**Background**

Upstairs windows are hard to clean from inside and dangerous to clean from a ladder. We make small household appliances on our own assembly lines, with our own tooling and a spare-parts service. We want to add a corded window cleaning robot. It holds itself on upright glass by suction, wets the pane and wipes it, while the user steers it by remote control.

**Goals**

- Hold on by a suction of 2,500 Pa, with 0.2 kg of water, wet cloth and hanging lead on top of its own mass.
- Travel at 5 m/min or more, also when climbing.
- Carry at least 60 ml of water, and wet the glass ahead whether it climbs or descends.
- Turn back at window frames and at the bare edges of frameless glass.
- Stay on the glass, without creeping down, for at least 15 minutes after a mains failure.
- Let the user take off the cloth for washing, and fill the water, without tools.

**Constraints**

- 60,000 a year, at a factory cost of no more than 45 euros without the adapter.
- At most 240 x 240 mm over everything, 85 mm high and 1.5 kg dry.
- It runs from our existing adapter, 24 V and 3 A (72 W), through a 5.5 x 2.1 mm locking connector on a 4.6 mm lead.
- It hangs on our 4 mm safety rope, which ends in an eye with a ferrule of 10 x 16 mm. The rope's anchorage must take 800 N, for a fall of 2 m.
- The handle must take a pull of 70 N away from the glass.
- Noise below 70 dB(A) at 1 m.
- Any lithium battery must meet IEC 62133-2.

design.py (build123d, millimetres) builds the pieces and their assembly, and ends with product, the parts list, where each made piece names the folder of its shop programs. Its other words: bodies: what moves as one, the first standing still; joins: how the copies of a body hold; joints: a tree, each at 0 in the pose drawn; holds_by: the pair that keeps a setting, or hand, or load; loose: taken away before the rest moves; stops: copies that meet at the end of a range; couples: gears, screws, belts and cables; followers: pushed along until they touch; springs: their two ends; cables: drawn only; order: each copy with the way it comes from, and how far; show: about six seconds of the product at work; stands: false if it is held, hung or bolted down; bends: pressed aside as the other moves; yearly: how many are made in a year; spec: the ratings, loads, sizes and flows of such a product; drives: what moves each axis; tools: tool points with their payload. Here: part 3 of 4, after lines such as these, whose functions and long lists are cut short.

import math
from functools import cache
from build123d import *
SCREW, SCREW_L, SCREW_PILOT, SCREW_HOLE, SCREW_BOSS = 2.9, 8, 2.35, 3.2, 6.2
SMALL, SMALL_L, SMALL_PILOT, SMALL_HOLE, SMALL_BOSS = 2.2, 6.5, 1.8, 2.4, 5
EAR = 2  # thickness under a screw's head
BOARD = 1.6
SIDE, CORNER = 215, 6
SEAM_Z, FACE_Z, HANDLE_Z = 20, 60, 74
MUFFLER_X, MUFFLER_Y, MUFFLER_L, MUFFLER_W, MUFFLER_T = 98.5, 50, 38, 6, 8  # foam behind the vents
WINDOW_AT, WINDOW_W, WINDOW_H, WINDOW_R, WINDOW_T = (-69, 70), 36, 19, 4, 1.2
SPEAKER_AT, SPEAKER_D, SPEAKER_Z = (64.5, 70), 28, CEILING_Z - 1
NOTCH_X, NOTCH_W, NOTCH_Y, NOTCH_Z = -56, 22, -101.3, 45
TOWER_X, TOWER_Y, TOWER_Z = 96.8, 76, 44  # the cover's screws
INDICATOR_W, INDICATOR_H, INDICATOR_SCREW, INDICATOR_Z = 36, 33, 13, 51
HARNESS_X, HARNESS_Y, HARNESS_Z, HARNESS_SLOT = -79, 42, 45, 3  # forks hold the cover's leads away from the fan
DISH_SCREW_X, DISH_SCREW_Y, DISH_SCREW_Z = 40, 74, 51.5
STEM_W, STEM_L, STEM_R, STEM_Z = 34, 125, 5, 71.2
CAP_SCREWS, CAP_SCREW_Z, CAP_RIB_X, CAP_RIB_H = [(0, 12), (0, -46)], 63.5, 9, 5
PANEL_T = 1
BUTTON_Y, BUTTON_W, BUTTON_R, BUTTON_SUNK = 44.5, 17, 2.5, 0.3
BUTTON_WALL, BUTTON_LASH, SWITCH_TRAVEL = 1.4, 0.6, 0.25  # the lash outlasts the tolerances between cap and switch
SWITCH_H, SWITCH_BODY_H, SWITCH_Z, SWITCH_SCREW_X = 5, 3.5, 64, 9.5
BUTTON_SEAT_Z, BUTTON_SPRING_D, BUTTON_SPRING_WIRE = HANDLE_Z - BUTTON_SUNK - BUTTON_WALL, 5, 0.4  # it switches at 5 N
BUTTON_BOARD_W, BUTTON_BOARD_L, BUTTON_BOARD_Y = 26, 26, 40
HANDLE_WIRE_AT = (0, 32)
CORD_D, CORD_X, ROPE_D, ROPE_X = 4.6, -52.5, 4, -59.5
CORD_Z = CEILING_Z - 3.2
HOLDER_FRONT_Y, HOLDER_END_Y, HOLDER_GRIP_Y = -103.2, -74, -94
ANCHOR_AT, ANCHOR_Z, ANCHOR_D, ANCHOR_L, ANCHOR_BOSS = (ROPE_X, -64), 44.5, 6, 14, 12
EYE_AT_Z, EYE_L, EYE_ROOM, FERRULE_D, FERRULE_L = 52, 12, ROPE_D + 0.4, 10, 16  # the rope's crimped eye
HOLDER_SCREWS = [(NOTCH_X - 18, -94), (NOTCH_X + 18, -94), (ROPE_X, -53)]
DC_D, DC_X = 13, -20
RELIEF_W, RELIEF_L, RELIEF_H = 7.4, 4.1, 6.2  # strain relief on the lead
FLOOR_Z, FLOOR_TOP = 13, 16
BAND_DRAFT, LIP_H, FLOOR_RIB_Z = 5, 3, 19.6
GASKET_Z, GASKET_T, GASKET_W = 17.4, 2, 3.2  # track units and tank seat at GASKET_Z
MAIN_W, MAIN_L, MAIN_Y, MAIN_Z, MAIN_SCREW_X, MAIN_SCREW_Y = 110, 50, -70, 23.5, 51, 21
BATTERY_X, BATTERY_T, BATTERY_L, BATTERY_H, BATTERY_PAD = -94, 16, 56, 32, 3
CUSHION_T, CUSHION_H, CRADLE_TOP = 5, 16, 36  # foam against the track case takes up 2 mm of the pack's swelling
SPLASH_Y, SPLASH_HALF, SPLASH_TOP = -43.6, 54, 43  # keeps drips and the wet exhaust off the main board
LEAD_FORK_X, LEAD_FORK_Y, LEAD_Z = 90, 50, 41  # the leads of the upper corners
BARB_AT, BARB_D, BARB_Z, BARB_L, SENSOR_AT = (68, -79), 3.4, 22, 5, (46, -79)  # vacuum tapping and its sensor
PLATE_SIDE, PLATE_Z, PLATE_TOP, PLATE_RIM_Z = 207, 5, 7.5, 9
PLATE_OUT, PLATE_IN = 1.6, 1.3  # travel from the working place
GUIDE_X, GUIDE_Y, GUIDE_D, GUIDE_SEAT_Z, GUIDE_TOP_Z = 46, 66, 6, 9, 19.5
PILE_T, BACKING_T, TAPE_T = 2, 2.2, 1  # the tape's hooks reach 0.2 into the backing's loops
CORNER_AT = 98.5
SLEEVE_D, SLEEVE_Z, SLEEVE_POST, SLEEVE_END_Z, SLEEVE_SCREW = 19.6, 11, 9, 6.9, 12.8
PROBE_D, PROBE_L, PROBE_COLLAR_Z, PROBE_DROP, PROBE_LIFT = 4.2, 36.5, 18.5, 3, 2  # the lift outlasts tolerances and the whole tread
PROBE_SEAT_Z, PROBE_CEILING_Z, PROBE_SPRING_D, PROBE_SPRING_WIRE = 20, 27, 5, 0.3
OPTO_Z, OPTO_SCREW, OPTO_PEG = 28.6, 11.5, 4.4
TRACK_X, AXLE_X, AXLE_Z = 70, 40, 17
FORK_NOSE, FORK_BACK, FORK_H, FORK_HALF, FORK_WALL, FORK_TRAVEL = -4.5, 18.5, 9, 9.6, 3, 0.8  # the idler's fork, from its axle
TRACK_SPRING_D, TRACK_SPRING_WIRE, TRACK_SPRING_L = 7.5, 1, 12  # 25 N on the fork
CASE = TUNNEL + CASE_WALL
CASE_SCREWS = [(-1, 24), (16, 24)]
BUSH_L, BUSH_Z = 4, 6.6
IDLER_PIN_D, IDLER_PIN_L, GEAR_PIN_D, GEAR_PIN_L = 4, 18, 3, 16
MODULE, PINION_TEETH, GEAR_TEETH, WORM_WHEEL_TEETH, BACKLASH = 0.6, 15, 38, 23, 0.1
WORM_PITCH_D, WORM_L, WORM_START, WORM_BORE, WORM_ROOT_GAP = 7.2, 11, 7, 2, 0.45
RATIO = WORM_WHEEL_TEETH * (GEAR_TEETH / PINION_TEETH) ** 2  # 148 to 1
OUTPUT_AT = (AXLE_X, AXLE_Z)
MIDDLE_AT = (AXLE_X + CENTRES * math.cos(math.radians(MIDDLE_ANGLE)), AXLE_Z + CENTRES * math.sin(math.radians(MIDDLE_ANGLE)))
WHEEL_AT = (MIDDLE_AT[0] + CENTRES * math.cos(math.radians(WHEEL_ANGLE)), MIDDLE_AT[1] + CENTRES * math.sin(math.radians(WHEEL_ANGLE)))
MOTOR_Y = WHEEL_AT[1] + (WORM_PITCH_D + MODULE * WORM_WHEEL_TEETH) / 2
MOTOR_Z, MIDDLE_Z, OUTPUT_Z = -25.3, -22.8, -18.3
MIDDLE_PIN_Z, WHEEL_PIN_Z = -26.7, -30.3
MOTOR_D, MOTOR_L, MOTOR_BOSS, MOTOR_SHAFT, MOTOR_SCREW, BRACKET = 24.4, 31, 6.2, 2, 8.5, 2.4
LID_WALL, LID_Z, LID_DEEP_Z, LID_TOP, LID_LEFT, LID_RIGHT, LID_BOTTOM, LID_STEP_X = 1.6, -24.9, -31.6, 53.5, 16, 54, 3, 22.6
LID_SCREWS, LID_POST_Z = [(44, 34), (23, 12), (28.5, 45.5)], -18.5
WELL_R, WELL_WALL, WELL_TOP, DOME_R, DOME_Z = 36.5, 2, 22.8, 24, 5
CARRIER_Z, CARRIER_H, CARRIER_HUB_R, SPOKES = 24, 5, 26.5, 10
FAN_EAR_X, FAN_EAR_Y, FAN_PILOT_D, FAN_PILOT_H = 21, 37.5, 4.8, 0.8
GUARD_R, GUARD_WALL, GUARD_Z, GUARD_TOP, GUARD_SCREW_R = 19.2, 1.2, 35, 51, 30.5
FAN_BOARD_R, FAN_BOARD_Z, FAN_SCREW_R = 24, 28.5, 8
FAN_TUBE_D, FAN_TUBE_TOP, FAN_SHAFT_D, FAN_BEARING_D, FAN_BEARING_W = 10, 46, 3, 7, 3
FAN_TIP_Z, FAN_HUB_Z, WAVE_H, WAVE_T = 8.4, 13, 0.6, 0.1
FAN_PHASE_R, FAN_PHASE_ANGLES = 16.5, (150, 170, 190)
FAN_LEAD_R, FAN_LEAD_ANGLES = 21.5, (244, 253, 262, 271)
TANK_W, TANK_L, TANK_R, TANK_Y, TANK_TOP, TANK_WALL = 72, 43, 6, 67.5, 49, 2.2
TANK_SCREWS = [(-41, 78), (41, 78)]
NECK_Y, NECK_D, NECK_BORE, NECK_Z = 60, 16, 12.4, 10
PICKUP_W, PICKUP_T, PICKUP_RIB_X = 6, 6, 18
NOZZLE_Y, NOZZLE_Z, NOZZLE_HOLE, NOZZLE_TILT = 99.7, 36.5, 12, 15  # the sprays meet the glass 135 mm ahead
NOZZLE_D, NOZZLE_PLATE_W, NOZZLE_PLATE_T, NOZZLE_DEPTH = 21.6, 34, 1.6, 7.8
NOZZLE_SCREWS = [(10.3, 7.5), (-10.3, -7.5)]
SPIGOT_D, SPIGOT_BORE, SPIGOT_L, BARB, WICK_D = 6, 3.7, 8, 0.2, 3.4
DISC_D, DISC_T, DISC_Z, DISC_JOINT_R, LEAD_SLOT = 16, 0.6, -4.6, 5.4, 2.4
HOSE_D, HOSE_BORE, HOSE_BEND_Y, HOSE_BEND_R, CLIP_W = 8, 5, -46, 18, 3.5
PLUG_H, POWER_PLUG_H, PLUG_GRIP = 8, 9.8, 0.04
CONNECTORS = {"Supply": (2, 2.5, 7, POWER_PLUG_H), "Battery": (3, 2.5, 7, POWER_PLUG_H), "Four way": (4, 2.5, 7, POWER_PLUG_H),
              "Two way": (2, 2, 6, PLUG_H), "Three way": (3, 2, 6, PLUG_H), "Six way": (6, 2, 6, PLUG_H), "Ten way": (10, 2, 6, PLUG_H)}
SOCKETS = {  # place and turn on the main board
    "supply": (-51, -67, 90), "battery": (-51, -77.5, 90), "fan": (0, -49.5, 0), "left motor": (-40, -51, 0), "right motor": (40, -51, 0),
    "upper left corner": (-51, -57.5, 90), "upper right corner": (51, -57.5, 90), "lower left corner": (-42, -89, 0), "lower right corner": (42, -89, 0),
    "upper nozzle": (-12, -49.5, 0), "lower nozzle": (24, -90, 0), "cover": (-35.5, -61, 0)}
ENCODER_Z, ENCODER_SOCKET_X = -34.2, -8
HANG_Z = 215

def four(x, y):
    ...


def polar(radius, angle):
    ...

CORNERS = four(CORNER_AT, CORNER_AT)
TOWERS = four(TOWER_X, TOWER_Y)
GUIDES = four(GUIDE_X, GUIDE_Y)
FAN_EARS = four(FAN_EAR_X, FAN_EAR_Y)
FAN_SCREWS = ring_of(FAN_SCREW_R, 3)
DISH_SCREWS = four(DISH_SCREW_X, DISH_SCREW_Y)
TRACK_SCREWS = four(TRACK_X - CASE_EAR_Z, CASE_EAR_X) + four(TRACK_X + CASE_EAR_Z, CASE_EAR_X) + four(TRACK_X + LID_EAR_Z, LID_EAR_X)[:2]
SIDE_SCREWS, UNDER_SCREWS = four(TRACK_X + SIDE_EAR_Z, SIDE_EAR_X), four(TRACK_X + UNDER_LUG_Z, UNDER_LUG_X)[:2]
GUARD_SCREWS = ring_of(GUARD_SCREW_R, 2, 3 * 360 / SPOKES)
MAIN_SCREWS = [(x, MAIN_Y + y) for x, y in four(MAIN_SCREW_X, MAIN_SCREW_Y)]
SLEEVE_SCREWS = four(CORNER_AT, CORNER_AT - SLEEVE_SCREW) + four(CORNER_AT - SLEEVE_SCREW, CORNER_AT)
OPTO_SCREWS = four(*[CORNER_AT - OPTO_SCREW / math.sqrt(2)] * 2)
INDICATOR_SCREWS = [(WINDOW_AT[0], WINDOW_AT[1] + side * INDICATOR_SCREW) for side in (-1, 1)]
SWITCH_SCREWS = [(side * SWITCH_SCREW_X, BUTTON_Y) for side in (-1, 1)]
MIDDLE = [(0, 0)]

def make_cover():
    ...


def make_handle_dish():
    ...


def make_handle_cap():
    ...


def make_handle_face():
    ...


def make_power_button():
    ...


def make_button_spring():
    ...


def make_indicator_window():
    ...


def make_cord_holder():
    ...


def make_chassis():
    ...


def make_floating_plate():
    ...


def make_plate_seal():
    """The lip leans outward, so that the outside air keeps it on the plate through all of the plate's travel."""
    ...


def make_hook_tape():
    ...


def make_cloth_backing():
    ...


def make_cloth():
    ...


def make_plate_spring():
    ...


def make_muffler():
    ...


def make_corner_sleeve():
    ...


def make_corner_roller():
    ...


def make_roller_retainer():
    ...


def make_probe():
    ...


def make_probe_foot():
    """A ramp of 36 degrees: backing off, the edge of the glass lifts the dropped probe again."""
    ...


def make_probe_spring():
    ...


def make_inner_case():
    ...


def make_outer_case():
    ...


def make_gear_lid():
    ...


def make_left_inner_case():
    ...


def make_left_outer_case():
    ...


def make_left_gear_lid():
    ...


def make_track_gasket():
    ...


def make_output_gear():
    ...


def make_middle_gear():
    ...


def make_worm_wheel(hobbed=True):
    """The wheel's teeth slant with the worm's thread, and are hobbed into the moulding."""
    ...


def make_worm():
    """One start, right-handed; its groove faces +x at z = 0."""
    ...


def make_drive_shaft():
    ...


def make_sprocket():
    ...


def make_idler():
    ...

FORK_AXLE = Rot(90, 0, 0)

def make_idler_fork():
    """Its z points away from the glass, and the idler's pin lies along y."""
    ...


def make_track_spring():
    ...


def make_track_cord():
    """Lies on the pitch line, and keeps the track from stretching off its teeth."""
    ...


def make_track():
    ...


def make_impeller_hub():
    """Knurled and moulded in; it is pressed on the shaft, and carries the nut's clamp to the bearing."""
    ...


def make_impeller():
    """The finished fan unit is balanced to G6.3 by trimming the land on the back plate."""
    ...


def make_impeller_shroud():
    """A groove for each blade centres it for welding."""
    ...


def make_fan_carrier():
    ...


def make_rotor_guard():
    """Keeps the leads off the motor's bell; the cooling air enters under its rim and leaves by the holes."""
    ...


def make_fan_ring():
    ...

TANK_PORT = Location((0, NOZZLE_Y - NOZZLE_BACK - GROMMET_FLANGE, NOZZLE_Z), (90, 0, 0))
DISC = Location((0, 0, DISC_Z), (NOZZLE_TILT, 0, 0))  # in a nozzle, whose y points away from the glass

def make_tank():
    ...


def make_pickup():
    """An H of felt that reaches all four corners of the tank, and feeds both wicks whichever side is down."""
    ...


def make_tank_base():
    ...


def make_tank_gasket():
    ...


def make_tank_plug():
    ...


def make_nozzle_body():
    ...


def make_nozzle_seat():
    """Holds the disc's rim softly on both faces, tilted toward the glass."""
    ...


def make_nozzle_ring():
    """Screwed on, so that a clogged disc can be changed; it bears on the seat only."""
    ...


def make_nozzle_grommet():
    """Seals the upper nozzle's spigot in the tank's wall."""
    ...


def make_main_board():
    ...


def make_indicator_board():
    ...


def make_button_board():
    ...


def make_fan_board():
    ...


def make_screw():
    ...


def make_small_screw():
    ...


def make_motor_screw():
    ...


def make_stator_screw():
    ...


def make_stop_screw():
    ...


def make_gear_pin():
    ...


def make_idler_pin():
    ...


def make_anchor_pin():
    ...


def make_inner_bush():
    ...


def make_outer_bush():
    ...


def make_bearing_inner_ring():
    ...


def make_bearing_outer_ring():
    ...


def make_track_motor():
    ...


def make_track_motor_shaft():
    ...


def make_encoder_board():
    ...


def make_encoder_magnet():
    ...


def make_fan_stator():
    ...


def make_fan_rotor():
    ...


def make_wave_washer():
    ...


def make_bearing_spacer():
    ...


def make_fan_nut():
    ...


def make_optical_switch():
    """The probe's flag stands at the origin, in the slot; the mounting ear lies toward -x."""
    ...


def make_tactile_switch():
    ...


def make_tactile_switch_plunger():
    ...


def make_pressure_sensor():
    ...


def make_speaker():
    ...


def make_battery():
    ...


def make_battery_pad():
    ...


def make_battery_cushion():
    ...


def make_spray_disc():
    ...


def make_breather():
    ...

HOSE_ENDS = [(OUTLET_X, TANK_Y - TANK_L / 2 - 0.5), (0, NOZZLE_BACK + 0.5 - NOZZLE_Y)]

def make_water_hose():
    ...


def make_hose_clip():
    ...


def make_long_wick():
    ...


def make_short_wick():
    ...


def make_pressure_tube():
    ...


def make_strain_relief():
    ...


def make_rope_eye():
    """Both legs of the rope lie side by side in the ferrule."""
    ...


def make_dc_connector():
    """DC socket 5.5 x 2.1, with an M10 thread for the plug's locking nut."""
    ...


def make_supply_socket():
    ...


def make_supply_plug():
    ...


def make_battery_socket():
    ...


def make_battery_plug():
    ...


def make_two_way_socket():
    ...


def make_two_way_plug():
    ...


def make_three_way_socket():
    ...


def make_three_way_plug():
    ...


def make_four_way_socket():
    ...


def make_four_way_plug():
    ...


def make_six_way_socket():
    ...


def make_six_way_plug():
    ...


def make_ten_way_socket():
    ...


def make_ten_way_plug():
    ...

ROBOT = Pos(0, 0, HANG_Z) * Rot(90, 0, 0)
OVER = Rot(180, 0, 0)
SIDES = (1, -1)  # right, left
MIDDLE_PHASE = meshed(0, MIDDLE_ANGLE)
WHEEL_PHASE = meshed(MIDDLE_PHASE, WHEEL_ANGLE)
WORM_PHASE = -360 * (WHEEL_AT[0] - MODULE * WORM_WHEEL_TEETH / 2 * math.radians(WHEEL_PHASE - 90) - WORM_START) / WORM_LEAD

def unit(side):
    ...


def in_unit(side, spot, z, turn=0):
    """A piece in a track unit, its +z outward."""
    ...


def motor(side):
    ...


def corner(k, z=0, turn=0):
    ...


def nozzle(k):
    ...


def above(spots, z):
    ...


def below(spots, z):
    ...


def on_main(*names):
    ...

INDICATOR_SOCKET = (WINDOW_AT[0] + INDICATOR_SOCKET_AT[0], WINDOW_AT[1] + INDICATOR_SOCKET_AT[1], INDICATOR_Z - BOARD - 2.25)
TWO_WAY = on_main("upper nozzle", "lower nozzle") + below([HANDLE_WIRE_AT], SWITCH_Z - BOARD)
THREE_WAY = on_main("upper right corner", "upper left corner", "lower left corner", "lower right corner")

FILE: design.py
SIX_WAY = on_main("right motor", "left motor") + [motor(side) * Pos(ENCODER_SOCKET_X, 0, ENCODER_Z) * Rot(0, 0, 90) * OVER for side in SIDES]
SIX_WAY += [ROBOT * Pos(*INDICATOR_SOCKET) * Rot(90, 0, 0)]
IDLER_AT = (-AXLE_X, AXLE_Z)
BATTERY_FACE = ROBOT * Pos(BATTERY_X + BATTERY_T / 2, 0, FLOOR_RIB_Z + 1 + CUSHION_H / 2) * Rot(0, 90, 0)
HOSE_CLIPS = [ROBOT * Pos(x, y - math.copysign(0.5 + CLIP_W / 2, y), NOZZLE_Z) * Rot(90, 0, 0) for x, y in HOSE_ENDS]
RELIEF_Y = HOLDER_GRIP_Y - 1.1 - RELIEF_L / 2
FAN_BEARINGS = above(MIDDLE, CARRIER_Z) + above(MIDDLE, FAN_TUBE_TOP - FAN_BEARING_W)

if __name__ == "__main__":
    screw, small_screw = make_screw(), make_small_screw()
    assembly = Compound(children=[
        ROBOT * make_chassis(),  # Chassis-1
        ROBOT * make_cover(),  # Cover-1
        ROBOT * make_handle_dish(),  # Handle dish-1
        ROBOT * make_handle_cap(),  # Handle cap-1
        ROBOT * Pos(0, 0, HANDLE_Z - PANEL_T) * make_handle_face(),  # Handle face-1
        ROBOT * Pos(0, BUTTON_Y, STEM_Z) * make_power_button(),  # Power button-1
        ROBOT * Pos(0, BUTTON_Y, SWITCH_Z + SWITCH_BODY_H) * make_button_spring(),  # Button spring-1
        ROBOT * Pos(0, BUTTON_BOARD_Y, SWITCH_Z - BOARD) * make_button_board(),  # Button board-1
        ROBOT * Pos(0, BUTTON_Y, SWITCH_Z) * make_tactile_switch(),  # Tactile switch-1
        ROBOT * Pos(0, BUTTON_Y, SWITCH_Z) * make_tactile_switch_plunger(),  # Tactile switch plunger-1
        ROBOT * Pos(*WINDOW_AT, FACE_Z - WINDOW_T) * make_indicator_window(),  # Indicator window-1
        ROBOT * Pos(*WINDOW_AT, INDICATOR_Z - BOARD) * make_indicator_board(),  # Indicator board-1
        ROBOT * Pos(*SPEAKER_AT, SPEAKER_Z) * make_speaker(),  # Speaker-1
        ROBOT * make_cord_holder(),  # Cord holder-1
        ROBOT * Pos(*ANCHOR_AT, ANCHOR_Z) * make_anchor_pin(),  # Anchor pin-1
        ROBOT * Pos(*ANCHOR_AT, EYE_AT_Z) * make_rope_eye(),  # Rope eye-1
        ROBOT * Pos(CORD_X, RELIEF_Y, CORD_Z) * make_strain_relief(),  # Strain relief-1
        Pos(DC_X, -CORD_Z, DC_D / 2) * Rot(0, 90, 0) * make_dc_connector(),  # DC connector-1
        unit(1) * make_inner_case(),  # Inner case-1
        unit(1) * make_outer_case(),  # Outer case-1
        unit(1) * make_gear_lid(),  # Gear lid-1
        unit(-1) * make_left_inner_case(),  # Left inner case-1
        unit(-1) * make_left_outer_case(),  # Left outer case-1
        unit(-1) * make_left_gear_lid(),  # Left gear lid-1
        *[ROBOT * Pos(side * TRACK_X, 0, FLOOR_TOP + GASKET_T / 2) * Rot(0, 90 - 90 * side, 0) * Pos(0, 0, -GASKET_T / 2) * make_track_gasket() for side in SIDES],  # Track gasket
        *[motor(side) * make_track_motor() for side in SIDES],  # Track motor
        *[motor(side) * make_track_motor_shaft() for side in SIDES],  # Track motor shaft
        *[motor(side) * make_encoder_board() for side in SIDES],  # Encoder board
        *[motor(side) * make_encoder_magnet() for side in SIDES],  # Encoder magnet
        *[motor(side) * Pos(x, 0, BRACKET) * make_motor_screw() for side in SIDES for x in (-MOTOR_SCREW, MOTOR_SCREW)],  # Motor screw
        *[motor(side) * Pos(0, 0, WORM_START) * Rot(0, 0, WORM_PHASE) * make_worm() for side in SIDES],  # Worm
        *[in_unit(side, WHEEL_AT, MOTOR_Z, WHEEL_PHASE) * make_worm_wheel() for side in SIDES],  # Worm wheel
        *[in_unit(side, MIDDLE_AT, MIDDLE_Z, MIDDLE_PHASE) * make_middle_gear() for side in SIDES],  # Middle gear
        *[in_unit(side, OUTPUT_AT, OUTPUT_Z) * make_output_gear() for side in SIDES],  # Output gear
        *[in_unit(side, spot, z) * make_gear_pin() for side in SIDES for spot, z in ((MIDDLE_AT, MIDDLE_PIN_Z), (WHEEL_AT, WHEEL_PIN_Z))],  # Gear pin
        *[in_unit(side, OUTPUT_AT, 0) * make_drive_shaft() for side in SIDES],  # Drive shaft
        *[in_unit(side, OUTPUT_AT, -CASE) * make_inner_bush() for side in SIDES],  # Inner bush
        *[in_unit(side, OUTPUT_AT, BUSH_Z) * make_outer_bush() for side in SIDES],  # Outer bush
        *[in_unit(side, OUTPUT_AT, 0) * make_sprocket() for side in SIDES],  # Sprocket
        *[in_unit(side, IDLER_AT, 0) * make_idler() for side in SIDES],  # Idler
        *[in_unit(side, IDLER_AT, 0) * FORK_AXLE.inverse() * make_idler_fork() for side in SIDES],  # Idler fork
        *[in_unit(side, IDLER_AT, 0) * Pos(FORK_BACK, 0) * Rot(0, 90, 0) * make_track_spring() for side in SIDES],  # Track spring
        *[in_unit(side, IDLER_AT, -IDLER_PIN_L / 2) * make_idler_pin() for side in SIDES],  # Idler pin
        *[unit(side) * Pos(0, AXLE_Z) * make_track() for side in SIDES],  # Track
        *[unit(side) * Pos(0, AXLE_Z) * make_track_cord() for side in SIDES],  # Track cord
        ROBOT * Pos(0, 0, WELL_TOP) * make_fan_ring(),  # Fan ring-1
        ROBOT * make_fan_carrier(),  # Fan carrier-1
        ROBOT * Pos(0, 0, FAN_BOARD_Z) * make_fan_board(),  # Fan board-1
        ROBOT * make_fan_stator(),  # Fan stator-1
        ROBOT * make_fan_rotor(),  # Fan rotor-1
        ROBOT * make_rotor_guard(),  # Rotor guard-1
        ROBOT * Pos(0, 0, FAN_TUBE_TOP - FAN_BEARING_W - WAVE_H) * make_wave_washer(),  # Wave washer-1
        *[place * make_bearing_inner_ring() for place in FAN_BEARINGS],  # Bearing inner ring
        *[place * make_bearing_outer_ring() for place in FAN_BEARINGS],  # Bearing outer ring
        ROBOT * Pos(0, 0, CARRIER_Z + FAN_BEARING_W) * make_bearing_spacer(),  # Bearing spacer-1
        ROBOT * Pos(0, 0, FAN_HUB_Z) * OVER * make_fan_nut(),  # Fan nut-1
        *[place * make_stator_screw() for place in below(FAN_SCREWS, CARRIER_Z)],  # Stator screw
        ROBOT * make_impeller(),  # Impeller-1
        ROBOT * make_impeller_hub(),  # Impeller hub-1
        ROBOT * make_impeller_shroud(),  # Impeller shroud-1
        ROBOT * make_tank(),  # Tank-1
        ROBOT * make_tank_base(),  # Tank base-1
        ROBOT * Pos(0, TANK_Y, NOZZLE_Z - PICKUP_T / 2) * make_pickup(),  # Pickup-1
        ROBOT * TANK_PORT * make_nozzle_grommet(),  # Nozzle grommet-1
        ROBOT * Pos(0, NECK_Y, NECK_Z) * make_tank_plug(),  # Tank plug-1
        ROBOT * Pos(0, NECK_Y, FLOOR_TOP) * make_tank_gasket(),  # Tank gasket-1
        ROBOT * Pos(0, TANK_Y, TANK_TOP) * make_breather(),  # Breather-1
        *[nozzle(k) * make_nozzle_body() for k in range(2)],  # Nozzle body
        *[nozzle(k) * make_nozzle_seat() for k in range(2)],  # Nozzle seat
        *[nozzle(k) * DISC * make_spray_disc() for k in range(2)],  # Spray disc
        *[nozzle(k) * make_nozzle_ring() for k in range(2)],  # Nozzle ring
        nozzle(0) * make_short_wick(),  # Short wick-1
        ROBOT * make_long_wick(),  # Long wick-1
        ROBOT * make_water_hose(),  # Water hose-1
        *[place * make_hose_clip() for place in HOSE_CLIPS],  # Hose clip
        ROBOT * Pos(0, MAIN_Y, MAIN_Z) * make_main_board(),  # Main board-1
        ROBOT * Pos(*SENSOR_AT, MAIN_Z + BOARD) * make_pressure_sensor(),  # Pressure sensor-1
        ROBOT * make_pressure_tube(),  # Pressure tube-1
        ROBOT * Pos(BATTERY_X, 0, FLOOR_RIB_Z) * make_battery(),  # Battery-1
        ROBOT * Pos(BATTERY_X, 0, FLOOR_RIB_Z + BATTERY_H) * make_battery_pad(),  # Battery pad-1
        BATTERY_FACE * make_battery_cushion(),  # Battery cushion-1
        on_main("supply")[0] * make_supply_socket(),  # Supply socket-1
        on_main("supply")[0] * make_supply_plug(),  # Supply plug-1
        on_main("battery")[0] * make_battery_socket(),  # Battery socket-1
        on_main("battery")[0] * make_battery_plug(),  # Battery plug-1
        on_main("fan")[0] * make_four_way_socket(),  # Four way socket-1
        on_main("fan")[0] * make_four_way_plug(),  # Four way plug-1
        on_main("cover")[0] * make_ten_way_socket(),  # Ten way socket-1
        on_main("cover")[0] * make_ten_way_plug(),  # Ten way plug-1
        *[place * make_two_way_socket() for place in TWO_WAY],  # Two way socket
        *[place * make_two_way_plug() for place in TWO_WAY],  # Two way plug
        *[place * make_three_way_socket() for place in THREE_WAY],  # Three way socket
        *[place * make_three_way_plug() for place in THREE_WAY],  # Three way plug
        *[place * make_six_way_socket() for place in SIX_WAY],  # Six way socket
        *[place * make_six_way_plug() for place in SIX_WAY],  # Six way plug
        *[corner(k) * make_corner_sleeve() for k in range(4)],  # Corner sleeve
        *[corner(k) * make_corner_roller() for k in range(4)],  # Corner roller
        *[corner(k, SLEEVE_END_Z) * make_roller_retainer() for k in range(4)],  # Roller retainer
        *[corner(k, 0, -45) * make_probe() for k in range(4)],  # Probe
        *[corner(k) * make_probe_foot() for k in range(4)],  # Probe foot
        *[corner(k, PROBE_SEAT_Z) * make_probe_spring() for k in range(4)],  # Probe spring
        *[corner(k, OPTO_Z, 45) * make_optical_switch() for k in range(4)],  # Optical switch
        *[place * make_muffler() for place in above(four(MUFFLER_X, MUFFLER_Y), FLOOR_RIB_Z)],  # Muffler
        ROBOT * make_plate_seal(),  # Plate seal-1
        ROBOT * make_floating_plate(),  # Floating plate-1
        *[place * make_plate_spring() for place in above(GUIDES, GUIDE_SEAT_Z)],  # Plate spring
        *[place * make_stop_screw() for place in below(GUIDES, PLATE_Z)],  # Stop screw
        ROBOT * Pos(0, 0, PLATE_Z - TAPE_T) * make_hook_tape(),  # Hook tape-1
        ROBOT * Pos(0, 0, PILE_T) * make_cloth_backing(),  # Cloth backing-1
        ROBOT * make_cloth(),  # Cloth-1
        *[place * screw for place in above(TRACK_SCREWS, GASKET_Z + EAR)],  # Track screw
        *[place * screw for place in above(FAN_EARS, CARRIER_Z + FAN_PILOT_H + EAR)],  # Fan screw
        *[place * screw for place in above(TANK_SCREWS, GASKET_Z + EAR)],  # Tank screw
        *[place * screw for place in below(TOWERS, TOWER_Z - EAR)],  # Cover screw
        *[place * screw for place in below(DISH_SCREWS, DISH_SCREW_Z - EAR) + below(CAP_SCREWS, CAP_SCREW_Z - EAR)],  # Handle screw
        *[place * screw for place in below(HOLDER_SCREWS, NOTCH_Z - EAR)],  # Holder screw
        *[in_unit(side, spot, LID_WALL) * small_screw for side in SIDES for spot in CASE_SCREWS],  # Case screw
        *[in_unit(side, spot, LID_POST_Z - LID_WALL) * OVER * small_screw for side in SIDES for spot in LID_SCREWS],  # Lid screw
        *[place * small_screw for place in above(MAIN_SCREWS, MAIN_Z + BOARD) + below(INDICATOR_SCREWS, INDICATOR_Z - BOARD) + above(SWITCH_SCREWS, SWITCH_Z)],  # Board screw
        *[place * small_screw for place in below(SLEEVE_SCREWS, SLEEVE_Z) + above(OPTO_SCREWS, OPTO_Z + EAR)],  # Corner screw
        *[place * small_screw for place in above(GUARD_SCREWS, GUARD_Z + EAR)],  # Guard screw
        *[place * small_screw for place in above(SIDE_SCREWS, FLOOR_RIB_Z + EAR) + below(UNDER_SCREWS, GASKET_Z - EAR)],  # Flange screw
        *[nozzle(k) * Pos(*spot, NOZZLE_PLATE_T) * small_screw for k in range(2) for spot in NOZZLE_SCREWS],  # Nozzle screw
    ])


# The product

OUT, IN, RIGHT, UPWARD, DOWNWARD = (0, 0, 1), (0, 0, -1), (1, 0, 0), (0, 1, 0), (0, -1, 0)
CORNER_NAMES = ("upper right", "upper left", "lower left", "lower right")
MOTOR_RPM, FAN_RPM = 9700, 22000


def way(x, y, z):
    return [x, -z, y]


def point(x, y, z):
    return [round(x, 3), round(-z, 3), round(y + HANG_Z, 3)]


def copies(name, *numbers):
    return [f"{name}-{n}" for n in numbers]


def made(material, finish, folder, **more):
    return {"folder": folder, "material": material, "finish": finish, **more}


def bought(name, material, finish, grams, **more):
    return {"bought": name, "material": material, "finish": finish, "grams": grams, **more}


def tapped(d, pitch, spots, z0, z1):
    return [{"male": False, "d": d, "pitch": pitch, "from": [x, y, z0], "to": [x, y, z1]} for x, y in spots]


def put(names, toward=None, travel=30, **more):
    names = [names] if isinstance(names, str) else names
    return {"put": names, **({"from": way(*toward), "travel": travel} if toward else {}), **more}


def group(name, *steps):
    return {"group": name, "steps": list(steps)}


def connect(kind, n, toward):
    return put(f"{kind} socket-{n}", toward), put(f"{kind} plug-{n}", toward)


def loom(d, finishes, *corners):
    """A bundle of cores, one of each finish, through these corners, each rounded to a little over three diameters."""
    corners, spread = [Vector(c) for c in corners], d / 2 / math.sin(math.pi / len(finishes)) if finishes[1:] else 0
    ways = [(b - a).normalized() for a, b in zip(corners, corners[1:])]
    across = Plane(corners[0], z_dir=ways[0]).x_dir * spread
    stations = [(corners[0], ways[0], across)]
    for at, before, after in zip(corners[1:], ways, ways[1:]):
        reach = (3.2 * d + spread) * math.tan(math.radians(before.get_angle(after) / 2))
        stations.append((at - before * reach, before, across))
        across = across.rotate(Axis((0, 0, 0), before.cross(after)), before.get_angle(after))
        stations.append((at + after * reach, after, across))
    stations.append((corners[-1], ways[-1], across))
    return [{"d": d, "finish": finish, "through": [["body", point(*(at + aside.rotate(Axis((0, 0, 0), heading), 360 * k / len(finishes)))), way(*[round(v, 3) for v in heading])]
                                                   for at, heading, aside in stations]} for k, finish in enumerate(finishes)]


def into(name, level, high=PLUG_H, along=0):
    """The last two corners of a lead that drops from that level into its plug on the main board."""
    x, y, _ = SOCKETS[name]
    return (x + along, y, level), (x + along, y, MAIN_Z + BOARD + high)


def harness(level, along):
    """From the cover's forks, by a loop that lets the cover be laid beside the chassis, into the ten way plug."""
    return ((HARNESS_X, SPLASH_Y - 4, level), (-50, SPLASH_Y - 4, level), (-30, -54, level - 4), (12 - along, -54, level - 4), (12 - along, -68, level - 4),
            (SOCKETS["cover"][0] + along, -68, level - 6), *into("cover", level - 7, along=along))


def corner_lead(side, hand):
    x = side * LEAD_FORK_X
    upper = [(x, 60), (x, LEAD_FORK_Y - 6), (x - 8 * side, 32)]
    return loom(SIGNAL_WIRE, CORES[:3], (side * OPTO_LEAD, OPTO_LEAD, OPTO_LEAD_Z), (side * 86, 86, OPTO_LEAD_Z),
                *[(x, y, LEAD_Z) for x, y in upper], *[(x, -y, LEAD_Z) for x, y in upper[::-1]], *into(f"upper {hand} corner", LEAD_Z))


def track_steps(side, n):
    inner, outer, lid = [f"{name}-1" for name in (("Inner case", "Outer case", "Gear lid") if side > 0 else ("Left inner case", "Left outer case", "Left gear lid"))]
    outside, inside, hand = (side, 0, 0), (-side, 0, 0), "right" if side > 0 else "left"
    return [
        group(f"{hand} motor", put([f"{name}-{n}" for name in ("Track motor", "Track motor shaft", "Encoder board", "Encoder magnet")]), *connect("Six way", 2 + n, DOWNWARD)),
        group(f"{hand} belt", put(f"Track cord-{n}"), put(f"Track-{n}", in_place="poured")),  # pressed over its cord in the mould
        group(f"{hand} tensioner", put(f"Idler fork-{n}"), put(f"Idler-{n}", DOWNWARD), put(f"Idler pin-{n}", outside), put(f"Track spring-{n}", UPWARD)),
        group(f"{hand} wheels", put(f"@{hand} belt"), put(f"Sprocket-{n}", outside), put(f"@{hand} tensioner", outside)),  # both go into the slack band, which is then drawn out
        group(f"{hand} outer case", put(outer), put(f"Outer bush-{n}", inside)),
        group(f"{hand} track unit", put(inner), put(f"Inner bush-{n}", inside), put(f"@{hand} motor", DOWNWARD, 40),
              put(copies("Motor screw", 2 * n - 1, 2 * n), UPWARD, 12), put(f"Worm-{n}", UPWARD, 14), put(copies("Gear pin", 2 * n - 1, 2 * n), inside),
              put(f"Drive shaft-{n}", outside, 40), put(f"Output gear-{n}", inside), put(f"Middle gear-{n}", inside), put(f"Worm wheel-{n}", inside),
              put(lid, inside), put(copies("Lid screw", 3 * n - 2, 3 * n - 1, 3 * n), inside),
              put(f"@{hand} wheels", outside), put(f"@{hand} outer case", outside), put(copies("Case screw", 2 * n - 1, 2 * n), outside))]


def track_joints(side, hand):
    x = side * TRACK_X
    axles = {"track": (x, *OUTPUT_AT), "middle gear": (x + side * (MIDDLE_Z + 2), *MIDDLE_AT), "worm wheel": (x + side * (MIDDLE_Z + 2), *WHEEL_AT)}
    return [*[{"name": f"{hand} {name}", "type": "hinge", "on": "body", "moves": f"{hand} {name}", "at": point(*spot), "axis": way(*RIGHT)} for name, spot in axles.items()],
            {"name": f"{hand} fork", "type": "slide", "on": "body", "moves": f"{hand} fork", "at": point(x, *IDLER_AT), "axis": way(*UPWARD), "range": [0, FORK_TRAVEL]},
            {"name": f"{hand} idler", "type": "hinge", "on": f"{hand} fork", "moves": f"{hand} idler", "at": point(x, *IDLER_AT), "axis": way(*RIGHT)},
            {"name": f"{hand} rotor", "type": "hinge", "on": "body", "moves": f"{hand} rotor", "at": point(x + side * MOTOR_Z, 0, MOTOR_Y), "axis": way(*UPWARD)}]


TRACKS, NOZZLES = [(1, "right", 1), (-1, "left", 2)], [(1, UPWARD), (2, DOWNWARD)]
WHITE, GREY, CASE_GREY, GEAR_WHITE = "#f4f4f4 plastic", "#3a3c40 plastic", "#9b9da0 plastic", "#efeadc plastic"
TAPPING, SMALL_TAPPING = {"bought": f"TAPPING {SCREW}x{SCREW_L}"}, {"bought": f"TAPPING {SMALL}x{SMALL_L}"}
TRACK_MOTOR = f"brushed DC motor 370, 24 V, {MOTOR_RPM} rpm at 5.5 mN m and 0.33 A, 39 mN m at stall, knurled 2 mm shaft, with two-channel Hall encoder"
FAN_MOTOR = f"brushless outer-rotor fan motor 2709, 9 slots, 6 poles, 1600 rpm/V, 0.3 ohm, 45 W at {FAN_RPM} rpm, 3 mm shaft with M3 end"
TACTILE_SWITCH = "tactile push switch, 6 mm square, 5 high, 1.6 N, 0.25 travel"
CORES = [f"{colour} rubber" for colour in ("red", "black", "yellow", "white", "blue", "green")]
POWER_WIRE, SIGNAL_WIRE = 1.6, 0.9  # 22 and 28 AWG over the insulation
ON_MAIN = [(kind, n + 1) for kind, count in (("Four way", 1), ("Two way", 2), ("Three way", 4), ("Six way", 2), ("Battery", 1), ("Supply", 1), ("Ten way", 1)) for n in range(count)]
BUTTON_TRAVEL = BUTTON_LASH + SWITCH_TRAVEL
OPTO_LEAD, OPTO_LEAD_Z = CORNER_AT - 7 / math.sqrt(2), OPTO_Z + 5
NOZZLE_LEAD = (DISC_JOINT_R, NOZZLE_Y + DISC_Z + DISC_T + 1)
MOTOR_PLUG = (TRACK_X + MOTOR_Z, ENCODER_Z - PLUG_H, MOTOR_Y - ENCODER_SOCKET_X)

product = {
    "name": "Window cleaning robot",
    "yearly": 60000,
    "pieces": {
        "Chassis": made("ABS", WHITE, "chassis"),
        "Cover": made("ABS", WHITE, "cover"),
        "Handle dish": made("ABS", "#a9dcae plastic", "handle_dish"),
        "Handle cap": made("ABS", WHITE, "handle_cap"),
        "Handle face": made("PC", "#050505 plastic", "handle_face"),
        "Power button": made("ABS", WHITE, "power_button"),
        "Button spring": made("stainless steel 304", "stainless steel", "button_spring"),
        "Indicator window": made("PC", "#08080c plastic", "indicator_window"),
        "Cord holder": made("ABS", GREY, "cord_holder"),
        "Inner case": made("ABS", CASE_GREY, "inner_case"),
        "Outer case": made("ABS", CASE_GREY, "outer_case"),
        "Gear lid": made("ABS", CASE_GREY, "gear_lid"),
        "Left inner case": made("ABS", CASE_GREY, "left_inner_case"),
        "Left outer case": made("ABS", CASE_GREY, "left_outer_case"),
        "Left gear lid": made("ABS", CASE_GREY, "left_gear_lid"),
        "Track gasket": made("foam", "black foam", "track_gasket"),
        "Worm": made("brass C360", "brass", "worm"),
        "Worm wheel": made("acetal (POM)", GEAR_WHITE, "worm_wheel"),
        "Middle gear": made("PA6-GF30", GEAR_WHITE, "middle_gear"),
        "Output gear": made("acetal (POM)", GEAR_WHITE, "output_gear"),
        "Drive shaft": made("stainless steel 303", "stainless steel", "drive_shaft"),
        "Sprocket": made("acetal (POM)", GEAR_WHITE, "sprocket"),
        "Idler": made("acetal (POM)", GEAR_WHITE, "idler"),
        "Idler fork": made("acetal (POM)", GEAR_WHITE, "idler_fork"),

        "Track spring": made("stainless steel 304", "stainless steel", "track_spring"),
        "Track": made("rubber EPDM", "#4a5058 rubber", "track"),
        "Fan ring": made("rubber EPDM", "black rubber", "fan_ring"),
        "Fan carrier": made("ABS", "#d9c66a plastic", "fan_carrier"),
        "Rotor guard": made("ABS", CASE_GREY, "rotor_guard"),
        "Impeller": made("PC", CASE_GREY, "impeller"),
        "Impeller hub": made("brass C360", "brass", "impeller_hub"),
        "Impeller shroud": made("PC", CASE_GREY, "impeller_shroud"),
        "Tank": made("ABS", "clear", "tank"),
        "Tank base": made("ABS", "clear", "tank_base"),
        "Tank gasket": made("foam", "black foam", "tank_gasket"),
        "Tank plug": made("silicone", "#4a5a70 rubber", "tank_plug"),
        "Nozzle body": made("ABS", WHITE, "nozzle_body"),
        "Nozzle seat": made("silicone", "white rubber", "nozzle_seat"),
        "Nozzle ring": made("ABS", WHITE, "nozzle_ring"),
        "Nozzle grommet": made("silicone", "white rubber", "nozzle_grommet"),
        "Pickup": made("felt", "white felt", "pickup"),
        "Battery pad": made("foam", "black foam", "battery_pad"),
        "Battery cushion": made("foam", "black foam", "battery_cushion"),
        "Muffler": made("foam", "black foam", "muffler"),
        "Corner sleeve": made("ABS", "#1c1c1e plastic", "corner_sleeve"),
        "Corner roller": made("acetal (POM)", "#b4b4b6 plastic", "corner_roller"),
        "Roller retainer": made("ABS", "#1c1c1e plastic", "roller_retainer"),
        "Probe": made("acetal (POM)", "#1c1c1e plastic", "probe"),
        "Probe foot": made("acetal (POM)", "#1c1c1e plastic", "probe_foot"),
        "Probe spring": made("stainless steel 304", "stainless steel", "probe_spring"),
        "Plate seal": made("rubber EPDM", "#6a1c1c rubber", "plate_seal"),
        "Floating plate": made("ABS", GREY, "floating_plate"),
        "Plate spring": made("stainless steel 304", "stainless steel", "plate_spring"),
        "Hook tape": made("PET", "#c8c8c8 plastic", "hook_tape"),
        "Cloth backing": made("foam", "#d2d2d2 foam", "cloth_backing"),  # faced with loop fabric
        "Cloth": made("felt", "#bdbdbd felt", "cloth"),  # microfibre pile
        "Main board": made("FR4", "green", "main_board"),
        "Fan board": made("FR4", "green", "fan_board"),
        "Indicator board": made("FR4", "green", "indicator_board"),
        "Button board": made("FR4", "green", "button_board"),
        "Track motor": bought(TRACK_MOTOR, "steel", "zinc steel", 52, threads=tapped(3, 0.5, [(-MOTOR_SCREW, 0), (MOTOR_SCREW, 0)], 0, -4.5)),
        "Track motor shaft": bought(TRACK_MOTOR, "steel", "steel", 1.4),
        "Encoder board": bought(TRACK_MOTOR, "FR4", "green", 1.8),
        "Encoder magnet": bought(TRACK_MOTOR, "ferrite", "black", 1.2),
        "Fan stator": bought(FAN_MOTOR, "steel", "copper", 52, threads=tapped(2.5, 0.45, FAN_SCREWS, FAN_BOARD_Z + BOARD, FAN_BOARD_Z + BOARD + 4.4)),
        "Fan rotor": bought(FAN_MOTOR, "steel", "zinc steel", 31, threads=[{"male": True, "d": FAN_SHAFT_D, "pitch": 0.5, "from": [0, 0, FAN_TIP_Z], "to": [0, 0, FAN_HUB_Z + 1.5]}]),
        "Fan nut": {"bought": "ISO10511 M3"},
        "Wave washer": bought("wave spring washer for bearing 683, 6.8 x 5.2 x 0.1, 6 N at 0.6 high, 0.9 free", "spring steel", "bright steel", 0.01, flexible=True),
        "Bearing spacer": bought("spacer sleeve 4 x 3.1 x 16", "brass", "brass", 0.7),
        "Track cord": bought("endless woven polyester tape 8 x 0.8, 250 long", "polyester", "white", 1.6),
        "Bearing inner ring": {"bought": "BEARING 683"},
        "Bearing outer ring": {"bought": "BEARING 683"},
        "Inner bush": bought("sintered bronze bush 4 x 8 x 4", "sintered bronze", "bronze", 1),
        "Outer bush": bought("sintered bronze bush 3 x 6 x 4", "sintered bronze", "bronze", 0.6),
        "Gear pin": bought(f"hardened axle pin {GEAR_PIN_D} x {GEAR_PIN_L}, knurled at one end", "stainless steel", "stainless steel", 0.9),
        "Idler pin": bought(f"hardened axle pin {IDLER_PIN_D} x {IDLER_PIN_L}, knurled at one end", "stainless steel", "stainless steel", 1.8),
        "Anchor pin": bought(f"hardened axle pin {ANCHOR_D} x {ANCHOR_L}, knurled at one end", "stainless steel", "stainless steel", 3.1),
        "Strain relief": bought("strain relief block, moulded on the 4.6 mm lead", "PVC", "black plastic", 0.2),
        "DC connector": bought("DC inlet socket 5.5 x 2.1, 24 V, 3 A, moulded on its lead, M10 locking thread", "PVC", "black plastic", 7),
        "Rope eye": bought(f"eye of the {ROPE_D} mm polyester safety rope, crimped in an aluminium ferrule {FERRULE_D} x {FERRULE_L}, 2 kN", "polyester", "black", 3),
        "Optical switch": bought("slotted optical switch, 4 mm gap, beam 3 mm above its seat, 3.3 V, with mounting ear and leads", "PC", "black plastic", 1.2),
        "Tactile switch": bought(TACTILE_SWITCH, "pa6", "black plastic", 0.25),
        "Tactile switch plunger": bought(TACTILE_SWITCH, "pom", "grey plastic", 0.03),
        "Pressure sensor": bought("vacuum sensor XGZP6859D, -10 to 0 kPa, 3.3 V, with barbed 3 mm port", "PPS", "black plastic", 0.5),
        "Speaker": bought("voice speaker 28 mm, 8 ohm, 1 W", "zinc steel", "black", 5.5),
        "Battery": bought("lithium battery pack, 4 cells, 14.8 V, 650 mAh, 5 C, with protection, balancer and 10k thermistor", "lithium polymer", "blue plastic", 68),
        "Spray disc": bought("ultrasonic mesh atomiser disc 16 mm, 110 kHz, 1.5 W", "stainless steel", "stainless steel", 0.8),
        "Short wick": bought(f"fibre wick {WICK_D} mm, 25 long", "felt", "white", 0.1),
        "Long wick": bought(f"fibre wick {WICK_D} mm, 172 long", "felt", "white", 0.6),
        "Water hose": bought("silicone hose 8 x 5", "silicone", "clear", 5.2, tube=HOSE_D),
        "Hose clip": bought("spring band hose clip for 8 mm hose", "stainless steel", "stainless steel", 0.4, flexible=True),
        "Pressure tube": bought("silicone hose 4.5 x 2.5", "silicone", "clear", 0.7, tube=4.5),
        "Breather": bought("self-adhesive one-way vent valve 8 mm, opens inward at 2 kPa", "polyester", "white", 0.05),  # that much vacuum takes the head of water off the lower disc
        **{f"{kind} {part}": bought(f"keyed {part}, {pitch} mm pitch, {ways} ways, {3 if pitch > 2 else 2} A", "PA6", "white plastic", ways / 10)
           for kind, (ways, pitch, _, _) in CONNECTORS.items() for part in ("socket", "plug")},
        **{f"{use} screw": TAPPING for use in ("Track", "Fan", "Tank", "Cover", "Handle", "Holder")},
        **{f"{use} screw": SMALL_TAPPING for use in ("Case", "Lid", "Board", "Corner", "Guard", "Flange", "Nozzle")},
        "Motor screw": {"bought": "ISO7045 M3x6"},  # with a thread-locking patch
        "Stator screw": {"bought": "ISO7045 M2.5x10"},  # with a thread-locking patch
        "Stop screw": bought("washer-head tapping screw 2.9 x 8, head 9", "steel", "blackened steel", 0.9, threads=[{"male": True, "d": SCREW, "pitch": -1.3, "from": [0, 0, 0], "to": [0, 0, -SCREW_L]}]),
    },
    "bodies": {
        "body": ["Chassis-1"],
        **{f"{hand} {body}": [f"{name}-{n}" for name in names] for _, hand, n in TRACKS for body, names in (
            ("track", ("Drive shaft", "Sprocket", "Output gear")), ("idler", ("Idler",)), ("fork", ("Idler fork", "Idler pin")), ("middle gear", ("Middle gear",)),
            ("worm wheel", ("Worm wheel",)), ("rotor", ("Track motor shaft", "Encoder magnet", "Worm")))},
        "fan": ["Fan rotor-1", "Impeller hub-1", "Impeller-1", "Impeller shroud-1", "Fan nut-1", "Bearing spacer-1", *copies("Bearing inner ring", 1, 2)],
        "plate": ["Floating plate-1", "Hook tape-1"],
        "cloth": ["Cloth-1", "Cloth backing-1"],
        "button": ["Power button-1"],
        "switch": ["Tactile switch plunger-1"],
        "plug": ["Tank plug-1"],
        **{f"{name} probe": [f"Probe-{n}", f"Probe foot-{n}"] for n, name in enumerate(CORNER_NAMES, 1)},
        **{f"{name} roller": [f"Corner roller-{n}"] for n, name in enumerate(CORNER_NAMES, 1)},
    },
    "joins": [
        ["Handle face-1", "Handle cap-1", "glue"], ["Indicator window-1", "Cover-1", "glue"], ["Speaker-1", "Cover-1", "glue"],
        ["Anchor pin-1", "Cord holder-1", "press"], ["Rope eye-1", "Anchor pin-1", "linked"],
        *[[name, case, "press"] for n, case in ((1, "Inner case-1"), (2, "Left inner case-1")) for name in (f"Inner bush-{n}", *copies("Gear pin", 2 * n - 1, 2 * n))],
        ["Outer bush-1", "Outer case-1", "press"], ["Outer bush-2", "Left outer case-1", "press"],
        *[[f"{name}-{n}", f"{seat}-{n}", "press"] for n in (1, 2) for name, seat in (("Worm", "Track motor shaft"), ("Idler pin", "Idler fork"))],
        ["Bearing outer ring-1", "Fan stator-1", "glue"], ["Impeller hub-1", "Fan rotor-1", "press"], ["Impeller-1", "Impeller hub-1", "overmould"], ["Impeller shroud-1", "Impeller-1", "weld"],
        *[[f"Track-{n}", f"Track cord-{n}", "overmould"] for n in (1, 2)], *[[f"Probe foot-{n}", f"Probe-{n}", "weld"] for n in range(1, 5)],
        ["Tank-1", "Tank base-1", "weld"], ["Breather-1", "Tank-1", "glue"], ["Nozzle grommet-1", "Tank-1", "press"],
        ["Short wick-1", "Nozzle body-1", "press"], ["Long wick-1", "Nozzle body-2", "press"],
        ["Water hose-1", "Tank-1", "press"], ["Water hose-1", "Nozzle body-2", "press"], *[[f"Hose clip-{n}", "Water hose-1", "clamp"] for n in (1, 2)],
        ["Pressure tube-1", "Chassis-1", "press"], ["Pressure tube-1", "Pressure sensor-1", "press"],  # both hoses are stretched over barbs
        *[[f"Roller retainer-{n}", f"Corner sleeve-{n}", "glue"] for n in range(1, 5)],
        *[[f"Muffler-{n}", "Chassis-1", "glue"] for n in range(1, 5)],
        ["Battery pad-1", "Battery-1", "glue"], ["Battery cushion-1", "Battery-1", "glue"],
        ["Plate seal-1", "Chassis-1", "glue"], ["Hook tape-1", "Floating plate-1", "glue"], ["Cloth-1", "Cloth backing-1", "sew"],
        ["Pressure sensor-1", "Main board-1", "solder"], *[[f"{kind} socket-{n}", "Main board-1", "solder"] for kind, n in ON_MAIN],
        ["Tactile switch-1", "Button board-1", "solder"], ["Two way socket-3", "Button board-1", "solder"],
        ["Six way socket-3", "Encoder board-1", "solder"], ["Six way socket-4", "Encoder board-2", "solder"], ["Six way socket-5", "Indicator board-1", "solder"],
        *[[f"{kind} plug-{n}", f"{kind} socket-{n}", "press"] for kind, n in ON_MAIN + [("Two way", 3), ("Six way", 3), ("Six way", 4), ("Six way", 5)]],
    ],
    "joints": [
        *track_joints(1, "right"), *track_joints(-1, "left"),
        {"name": "fan", "type": "hinge", "on": "body", "moves": "fan", "at": point(0, 0, FAN_BOARD_Z), "axis": way(*OUT)},
        {"name": "plate", "type": "slide", "on": "body", "moves": "plate", "at": point(0, 0, PLATE_TOP), "axis": way(*IN), "range": [-PLATE_IN, PLATE_OUT], "holds_by": "load"},
        {"name": "cloth", "type": "slide", "on": "plate", "moves": "cloth", "at": point(0, 0, PILE_T), "axis": way(*IN), "range": [0, 30], "loose": True},  # held by hook and loop, and peeled off
        {"name": "plug", "type": "slide", "on": "body", "moves": "plug", "at": point(0, NECK_Y, NECK_Z), "axis": way(*IN), "range": [0, 25], "loose": True},
        {"name": "button", "type": "slide", "on": "body", "moves": "button", "at": point(0, BUTTON_Y, HANDLE_Z), "axis": way(*IN), "range": [0, BUTTON_TRAVEL]},
        {"name": "switch", "type": "slide", "on": "body", "moves": "switch", "at": point(0, BUTTON_Y, SWITCH_Z + SWITCH_H), "axis": way(*IN), "range": [0, SWITCH_TRAVEL]},
        *[{"name": f"{name} probe", "type": "slide", "on": "body", "moves": f"{name} probe", "at": point(*spot, SLEEVE_Z), "axis": way(*IN), "range": [-PROBE_LIFT, PROBE_DROP], "holds_by": "load"}
          for name, spot in zip(CORNER_NAMES, CORNERS)],
        *[{"name": f"{name} roller", "type": "hinge", "on": "body", "moves": f"{name} roller", "at": point(*spot, PLATE_TOP), "axis": way(*OUT)} for name, spot in zip(CORNER_NAMES, CORNERS)],
    ],
    "stops": [
        {"joint": "plate", "at": PLATE_OUT, "between": ["Floating plate-1", "Stop screw-1"]}, {"joint": "plate", "at": -PLATE_IN, "between": ["Floating plate-1", "Chassis-1"]},
        *[{"joint": f"{hand} fork", "at": at, "between": between} for (_, hand, n), case in zip(TRACKS, ("Inner case-1", "Left inner case-1"))
          for at, between in ((0, [f"Idler-{n}", f"Track cord-{n}"]), (FORK_TRAVEL, [f"Idler fork-{n}", case]))],
        {"joint": "button", "at": 0, "between": ["Power button-1", "Handle cap-1"]}, {"joint": "button", "at": BUTTON_TRAVEL, "between": ["Power button-1", "Tactile switch plunger-1"]},
        {"joint": "switch", "at": SWITCH_TRAVEL, "between": ["Tactile switch plunger-1", "Tactile switch-1"]},
        *[{"joint": f"{name} probe", "at": at, "between": [f"Probe-{n}", other]} for n, name in enumerate(CORNER_NAMES, 1) for at, other in ((PROBE_DROP, f"Corner sleeve-{n}"), (-PROBE_LIFT, "Chassis-1"))],
    ],
    "couples": [couple for _, hand, n in TRACKS for couple in (
        {"follows": f"{hand} middle gear", "drive": f"{hand} track", "ratio": -GEAR_TEETH / PINION_TEETH, "between": [f"Middle gear-{n}", f"Output gear-{n}"]},
        {"follows": f"{hand} worm wheel", "drive": f"{hand} middle gear", "ratio": -GEAR_TEETH / PINION_TEETH, "between": [f"Worm wheel-{n}", f"Middle gear-{n}"]},
        {"follows": f"{hand} rotor", "drive": f"{hand} worm wheel", "ratio": WORM_WHEEL_TEETH, "between": [f"Worm-{n}", f"Worm wheel-{n}"]},
        {"follows": f"{hand} idler", "drive": f"{hand} track", "between": [f"Idler-{n}", f"Sprocket-{n}"], "belt": f"Track-{n}"})],
    "followers": [{"joint": "switch", "between": ["Tactile switch plunger-1", "Power button-1"], "toward": -1}],
    "bends": [["Plate seal-1", "Floating plate-1"]],
    "springs": [
        *[{"copy": f"Track spring-{n}", "from": ["body", point(side * TRACK_X, FORK_BACK + TRACK_SPRING_L - AXLE_X, AXLE_Z)],
           "to": [f"{hand} fork", point(side * TRACK_X, FORK_BACK - AXLE_X, AXLE_Z)]} for side, hand, n in TRACKS],
        {"copy": "Button spring-1", "from": ["body", point(0, BUTTON_Y, SWITCH_Z + SWITCH_BODY_H)], "to": ["button", point(0, BUTTON_Y, BUTTON_SEAT_Z)]},
        *[{"copy": f"Plate spring-{n}", "from": ["body", point(*spot, GUIDE_TOP_Z)], "to": ["plate", point(*spot, GUIDE_SEAT_Z)]} for n, spot in enumerate(GUIDES, 1)],
        *[{"copy": f"Probe spring-{n}", "from": ["body", point(*spot, PROBE_CEILING_Z)], "to": [f"{name} probe", point(*spot, PROBE_SEAT_Z)]}
          for n, (name, spot) in enumerate(zip(CORNER_NAMES, CORNERS), 1)],
    ],
    "drives": [
        *[{"joint": f"{hand} track", "by": [f"Track motor-{n}", f"Track motor shaft-{n}"], "rated": 0.35, "peak": 0.7, "speed": round(6 * MOTOR_RPM / RATIO)} for _, hand, n in TRACKS],
        {"joint": "fan", "by": ["Fan stator-1", "Fan rotor-1"], "rated": 0.018, "peak": 0.03, "speed": 6 * FAN_RPM},
    ],
    "tools": [{"on": "Floating plate-1", "at": point(0, 0, 0), "payload_kg": 0.2}],
    # Rails: 24 V, 3 A from the outside adapter, through a fuse and an ideal diode; 14.8 V, 2 A from the battery, through its latched switch and a Schottky diode. Both feed VBUS.
    #   The adapter also feeds the 16.8 V, 0.43 A charger. VBUS feeds the fan board (2 A), both H-bridges (0.59 A limit each), both sprays and the 5 V, 1 A converter;
    #   5 V feeds the amplifier and the 3.3 V, 0.2 A regulator.
    # Fan motor: 3 A rated and 5 A peak from the 8 A sensorless driver on the fan board, by three phase leads; four cores and a 3 A plug bring VBUS, ground, speed and tacho.
    # Track motors and their encoders: an H-bridge and two counter inputs each, by a six-core loom.
    # Corner switches: an input each, by a three-core loom. Spray discs: a resonant driver each, by a pair.
    # The cover's harness has one plug: six cores for lamps and infrared receiver, a pair from the amplifier to the speaker, and a pair for the power button,
    #   which stops the tracks at once, and the fan after 3 s.
    "cables": [core for cores in (
        loom(CORD_D, ["black rubber"], (DC_X, DC_D / 2 - HANG_Z, CORD_Z), (CORD_X, DC_D / 2 - HANG_Z, CORD_Z), (CORD_X, RELIEF_Y, CORD_Z)),
        loom(POWER_WIRE, CORES[:2], (CORD_X, RELIEF_Y, CORD_Z), (CORD_X, -91, CORD_Z), (-49, -82, 53), (-49, -64, 51), (-9, -64, 40), (-9, -78, 39), (-32, -78, 41),
             *into("supply", 41, POWER_PLUG_H)),  # a loop lets the cover be laid beside the chassis
        loom(ROPE_D, ["black fabric"], (-SIDE / 2, ROPE_D / 2 - HANG_Z, CORD_Z), (ROPE_X, ROPE_D / 2 - HANG_Z, CORD_Z), (ROPE_X, ANCHOR_AT[1] - EYE_L - FERRULE_L, CORD_Z)),
        loom(POWER_WIRE, CORES[:3], (BATTERY_X, -BATTERY_L / 2, 48), (BATTERY_X, -58, 48), (-80, SOCKETS["battery"][1], 41), *into("battery", 41, POWER_PLUG_H)),
        *[loom(POWER_WIRE, [core], (*polar(FAN_LEAD_R, angle), FAN_BOARD_Z + BOARD), (*polar(FAN_LEAD_R, angle), 46), *into("fan", 46, POWER_PLUG_H, 2.5 * (k - 1.5)))
          for k, (core, angle) in enumerate(zip(CORES, FAN_LEAD_ANGLES))],
        *[loom(0.8, ["copper"], (*polar(11, angle), 33), (*polar(FAN_PHASE_R, angle), 33), (*polar(FAN_PHASE_R, angle), FAN_BOARD_Z + BOARD)) for angle in FAN_PHASE_ANGLES],
        *[loom(SIGNAL_WIRE, CORES, (side * MOTOR_PLUG[0], *MOTOR_PLUG[1:]), *into(f"{hand} motor", MOTOR_PLUG[2])) for side, hand, _ in TRACKS],
        *[corner_lead(side, hand) for side, hand, _ in TRACKS],
        *[loom(SIGNAL_WIRE, CORES[:3], (side * OPTO_LEAD, -OPTO_LEAD, OPTO_LEAD_Z), (side * 86, -86, OPTO_LEAD_Z), (side * 62, -89, 38), *into(f"lower {hand} corner", 38))
          for side, hand, _ in TRACKS],
        loom(SIGNAL_WIRE, CORES[:2], (-NOZZLE_LEAD[0], NOZZLE_LEAD[1], NOZZLE_Z), (-40.5, NOZZLE_LEAD[1], NOZZLE_Z), (-40.5, 48, 42), (-28, 42, 43), (-28, -30, 45), *into("upper nozzle", 45)),
        loom(SIGNAL_WIRE, CORES[:2], (NOZZLE_LEAD[0], -NOZZLE_LEAD[1], NOZZLE_Z), (24, -NOZZLE_LEAD[1], NOZZLE_Z), (24, -NOZZLE_LEAD[1] - 1.5, 44), *into("lower nozzle", 44)),
        loom(SIGNAL_WIRE, CORES[:2], (*HANDLE_WIRE_AT, SWITCH_Z - BOARD - PLUG_H), (*HANDLE_WIRE_AT, 49.8), (-10, HARNESS_Y, 49.8), (HARNESS_X, HARNESS_Y, 49.8), *harness(49.8, 4)),
        loom(SIGNAL_WIRE, CORES[:2], (SPEAKER_AT[0], SPEAKER_AT[1] - 9, SPEAKER_Z - 3.9), (SPEAKER_AT[0], SPEAKER_AT[1] - 9, 47.8), (SPEAKER_AT[0], HARNESS_Y, 47.8),
             (HARNESS_X, HARNESS_Y, 47.8), *harness(47.8, 8)),
        loom(SIGNAL_WIRE, CORES, (HARNESS_X, INDICATOR_SOCKET[1] - PLUG_H, INDICATOR_SOCKET[2]), (HARNESS_X, 50, INDICATOR_SOCKET[2]), (HARNESS_X, HARNESS_Y, 52.3), *harness(52.3, -4)),
    ) for core in cores],
    "order": [
        *track_steps(1, 1), *track_steps(-1, 2),
        group("impeller", put("Impeller hub-1"), put("Impeller-1", OUT), put("Impeller shroud-1", IN)),  # moulded over its hub
        group("fan unit", put("Fan carrier-1"), put("Fan board-1", OUT), put("Fan stator-1", OUT), put(copies("Stator screw", 1, 2, 3), IN),
              put(["Bearing inner ring-1", "Bearing outer ring-1"], IN), put("Bearing spacer-1", OUT), put("Wave washer-1", OUT), put(["Bearing inner ring-2", "Bearing outer ring-2"], OUT),
              put("Fan rotor-1", OUT, 45), put("@impeller", IN), put("Fan nut-1", IN), put("Rotor guard-1", OUT), put(copies("Guard screw", 1, 2), OUT)),
        *[group(f"seat {n}", put(f"Nozzle seat-{n}"), put(f"Spray disc-{n}", toward)) for n, toward in NOZZLES],
        *[group(f"nozzle {n}", put(f"Nozzle body-{n}"), put(f"@seat {n}", toward), put(f"Nozzle ring-{n}", toward), put(copies("Nozzle screw", 2 * n - 1, 2 * n), toward)) for n, toward in NOZZLES],
        group("wicked nozzle", put("@nozzle 1"), put("Short wick-1", DOWNWARD, 20)),
        group("water line", put("Water hose-1"), put("Long wick-1", in_place="threaded"), put("Hose clip-1", UPWARD), put("Hose clip-2", DOWNWARD), put("@nozzle 2", DOWNWARD)),
        group("water system", put("Tank base-1"), put("Pickup-1", OUT), put("Tank-1", OUT), put("Breather-1", OUT), put("Nozzle grommet-1", UPWARD), put("@wicked nozzle", UPWARD),
              put("@water line", DOWNWARD)),
        group("main board", put("Main board-1"), put("Pressure sensor-1", OUT), *[put(f"{kind} socket-{n}", OUT) for kind, n in ON_MAIN]),
        group("battery", put("Battery-1"), put("Battery pad-1", OUT), put("Battery cushion-1", RIGHT)),
        *[group(f"corner {n}", put(f"Corner sleeve-{n}"), put(f"Corner roller-{n}", IN), put(f"Roller retainer-{n}", IN), put(f"Probe-{n}", OUT),
                put(f"Probe foot-{n}", IN), put(f"Probe spring-{n}", OUT)) for n in range(1, 5)],
        group("button board", put("Button board-1"), put(["Tactile switch-1", "Tactile switch plunger-1"], OUT), *connect("Two way", 3, IN)),
        group("handle", put("Handle dish-1"), put("@button board", OUT), put(copies("Board screw", 7, 8), OUT), put("Button spring-1", OUT), put("Power button-1", OUT),
              put("Handle cap-1", OUT), put(copies("Handle screw", 5, 6), IN), put("Handle face-1", OUT)),
        group("indicator board", put("Indicator board-1"), put("Six way socket-5", IN), put("Six way plug-5", DOWNWARD)),
        group("cord holder", put("Cord holder-1"), put("Anchor pin-1", OUT), put("Rope eye-1", OUT), put("Strain relief-1", OUT)),
        group("cover", put("Cover-1"), put("@handle", IN, 70), put(copies("Handle screw", 1, 2, 3, 4), IN, 45), put("Indicator window-1", OUT), put("@indicator board", IN, 45),
              put(copies("Board screw", 5, 6), IN, 45), put("Speaker-1", IN, 45), put("@cord holder", IN, 45), put(copies("Holder screw", 1, 2, 3), IN, 45)),
        group("plate", put("Floating plate-1"), put("Hook tape-1", IN)),
        group("cloth", put("Cloth backing-1"), put("Cloth-1", IN)),
        put("Chassis-1"), put("Fan ring-1", OUT), put("@fan unit", OUT, 50), put(copies("Fan screw", 1, 2, 3, 4), OUT),
        put(copies("Track gasket", 1, 2), OUT, 35), put("@right track unit", OUT, 60), put("@left track unit", OUT, 60), put(copies("Track screw", *range(1, len(TRACK_SCREWS) + 1)), OUT, 45),
        put(copies("Flange screw", 1, 2, 3, 4), OUT, 45), put(copies("Flange screw", 5, 6), IN),
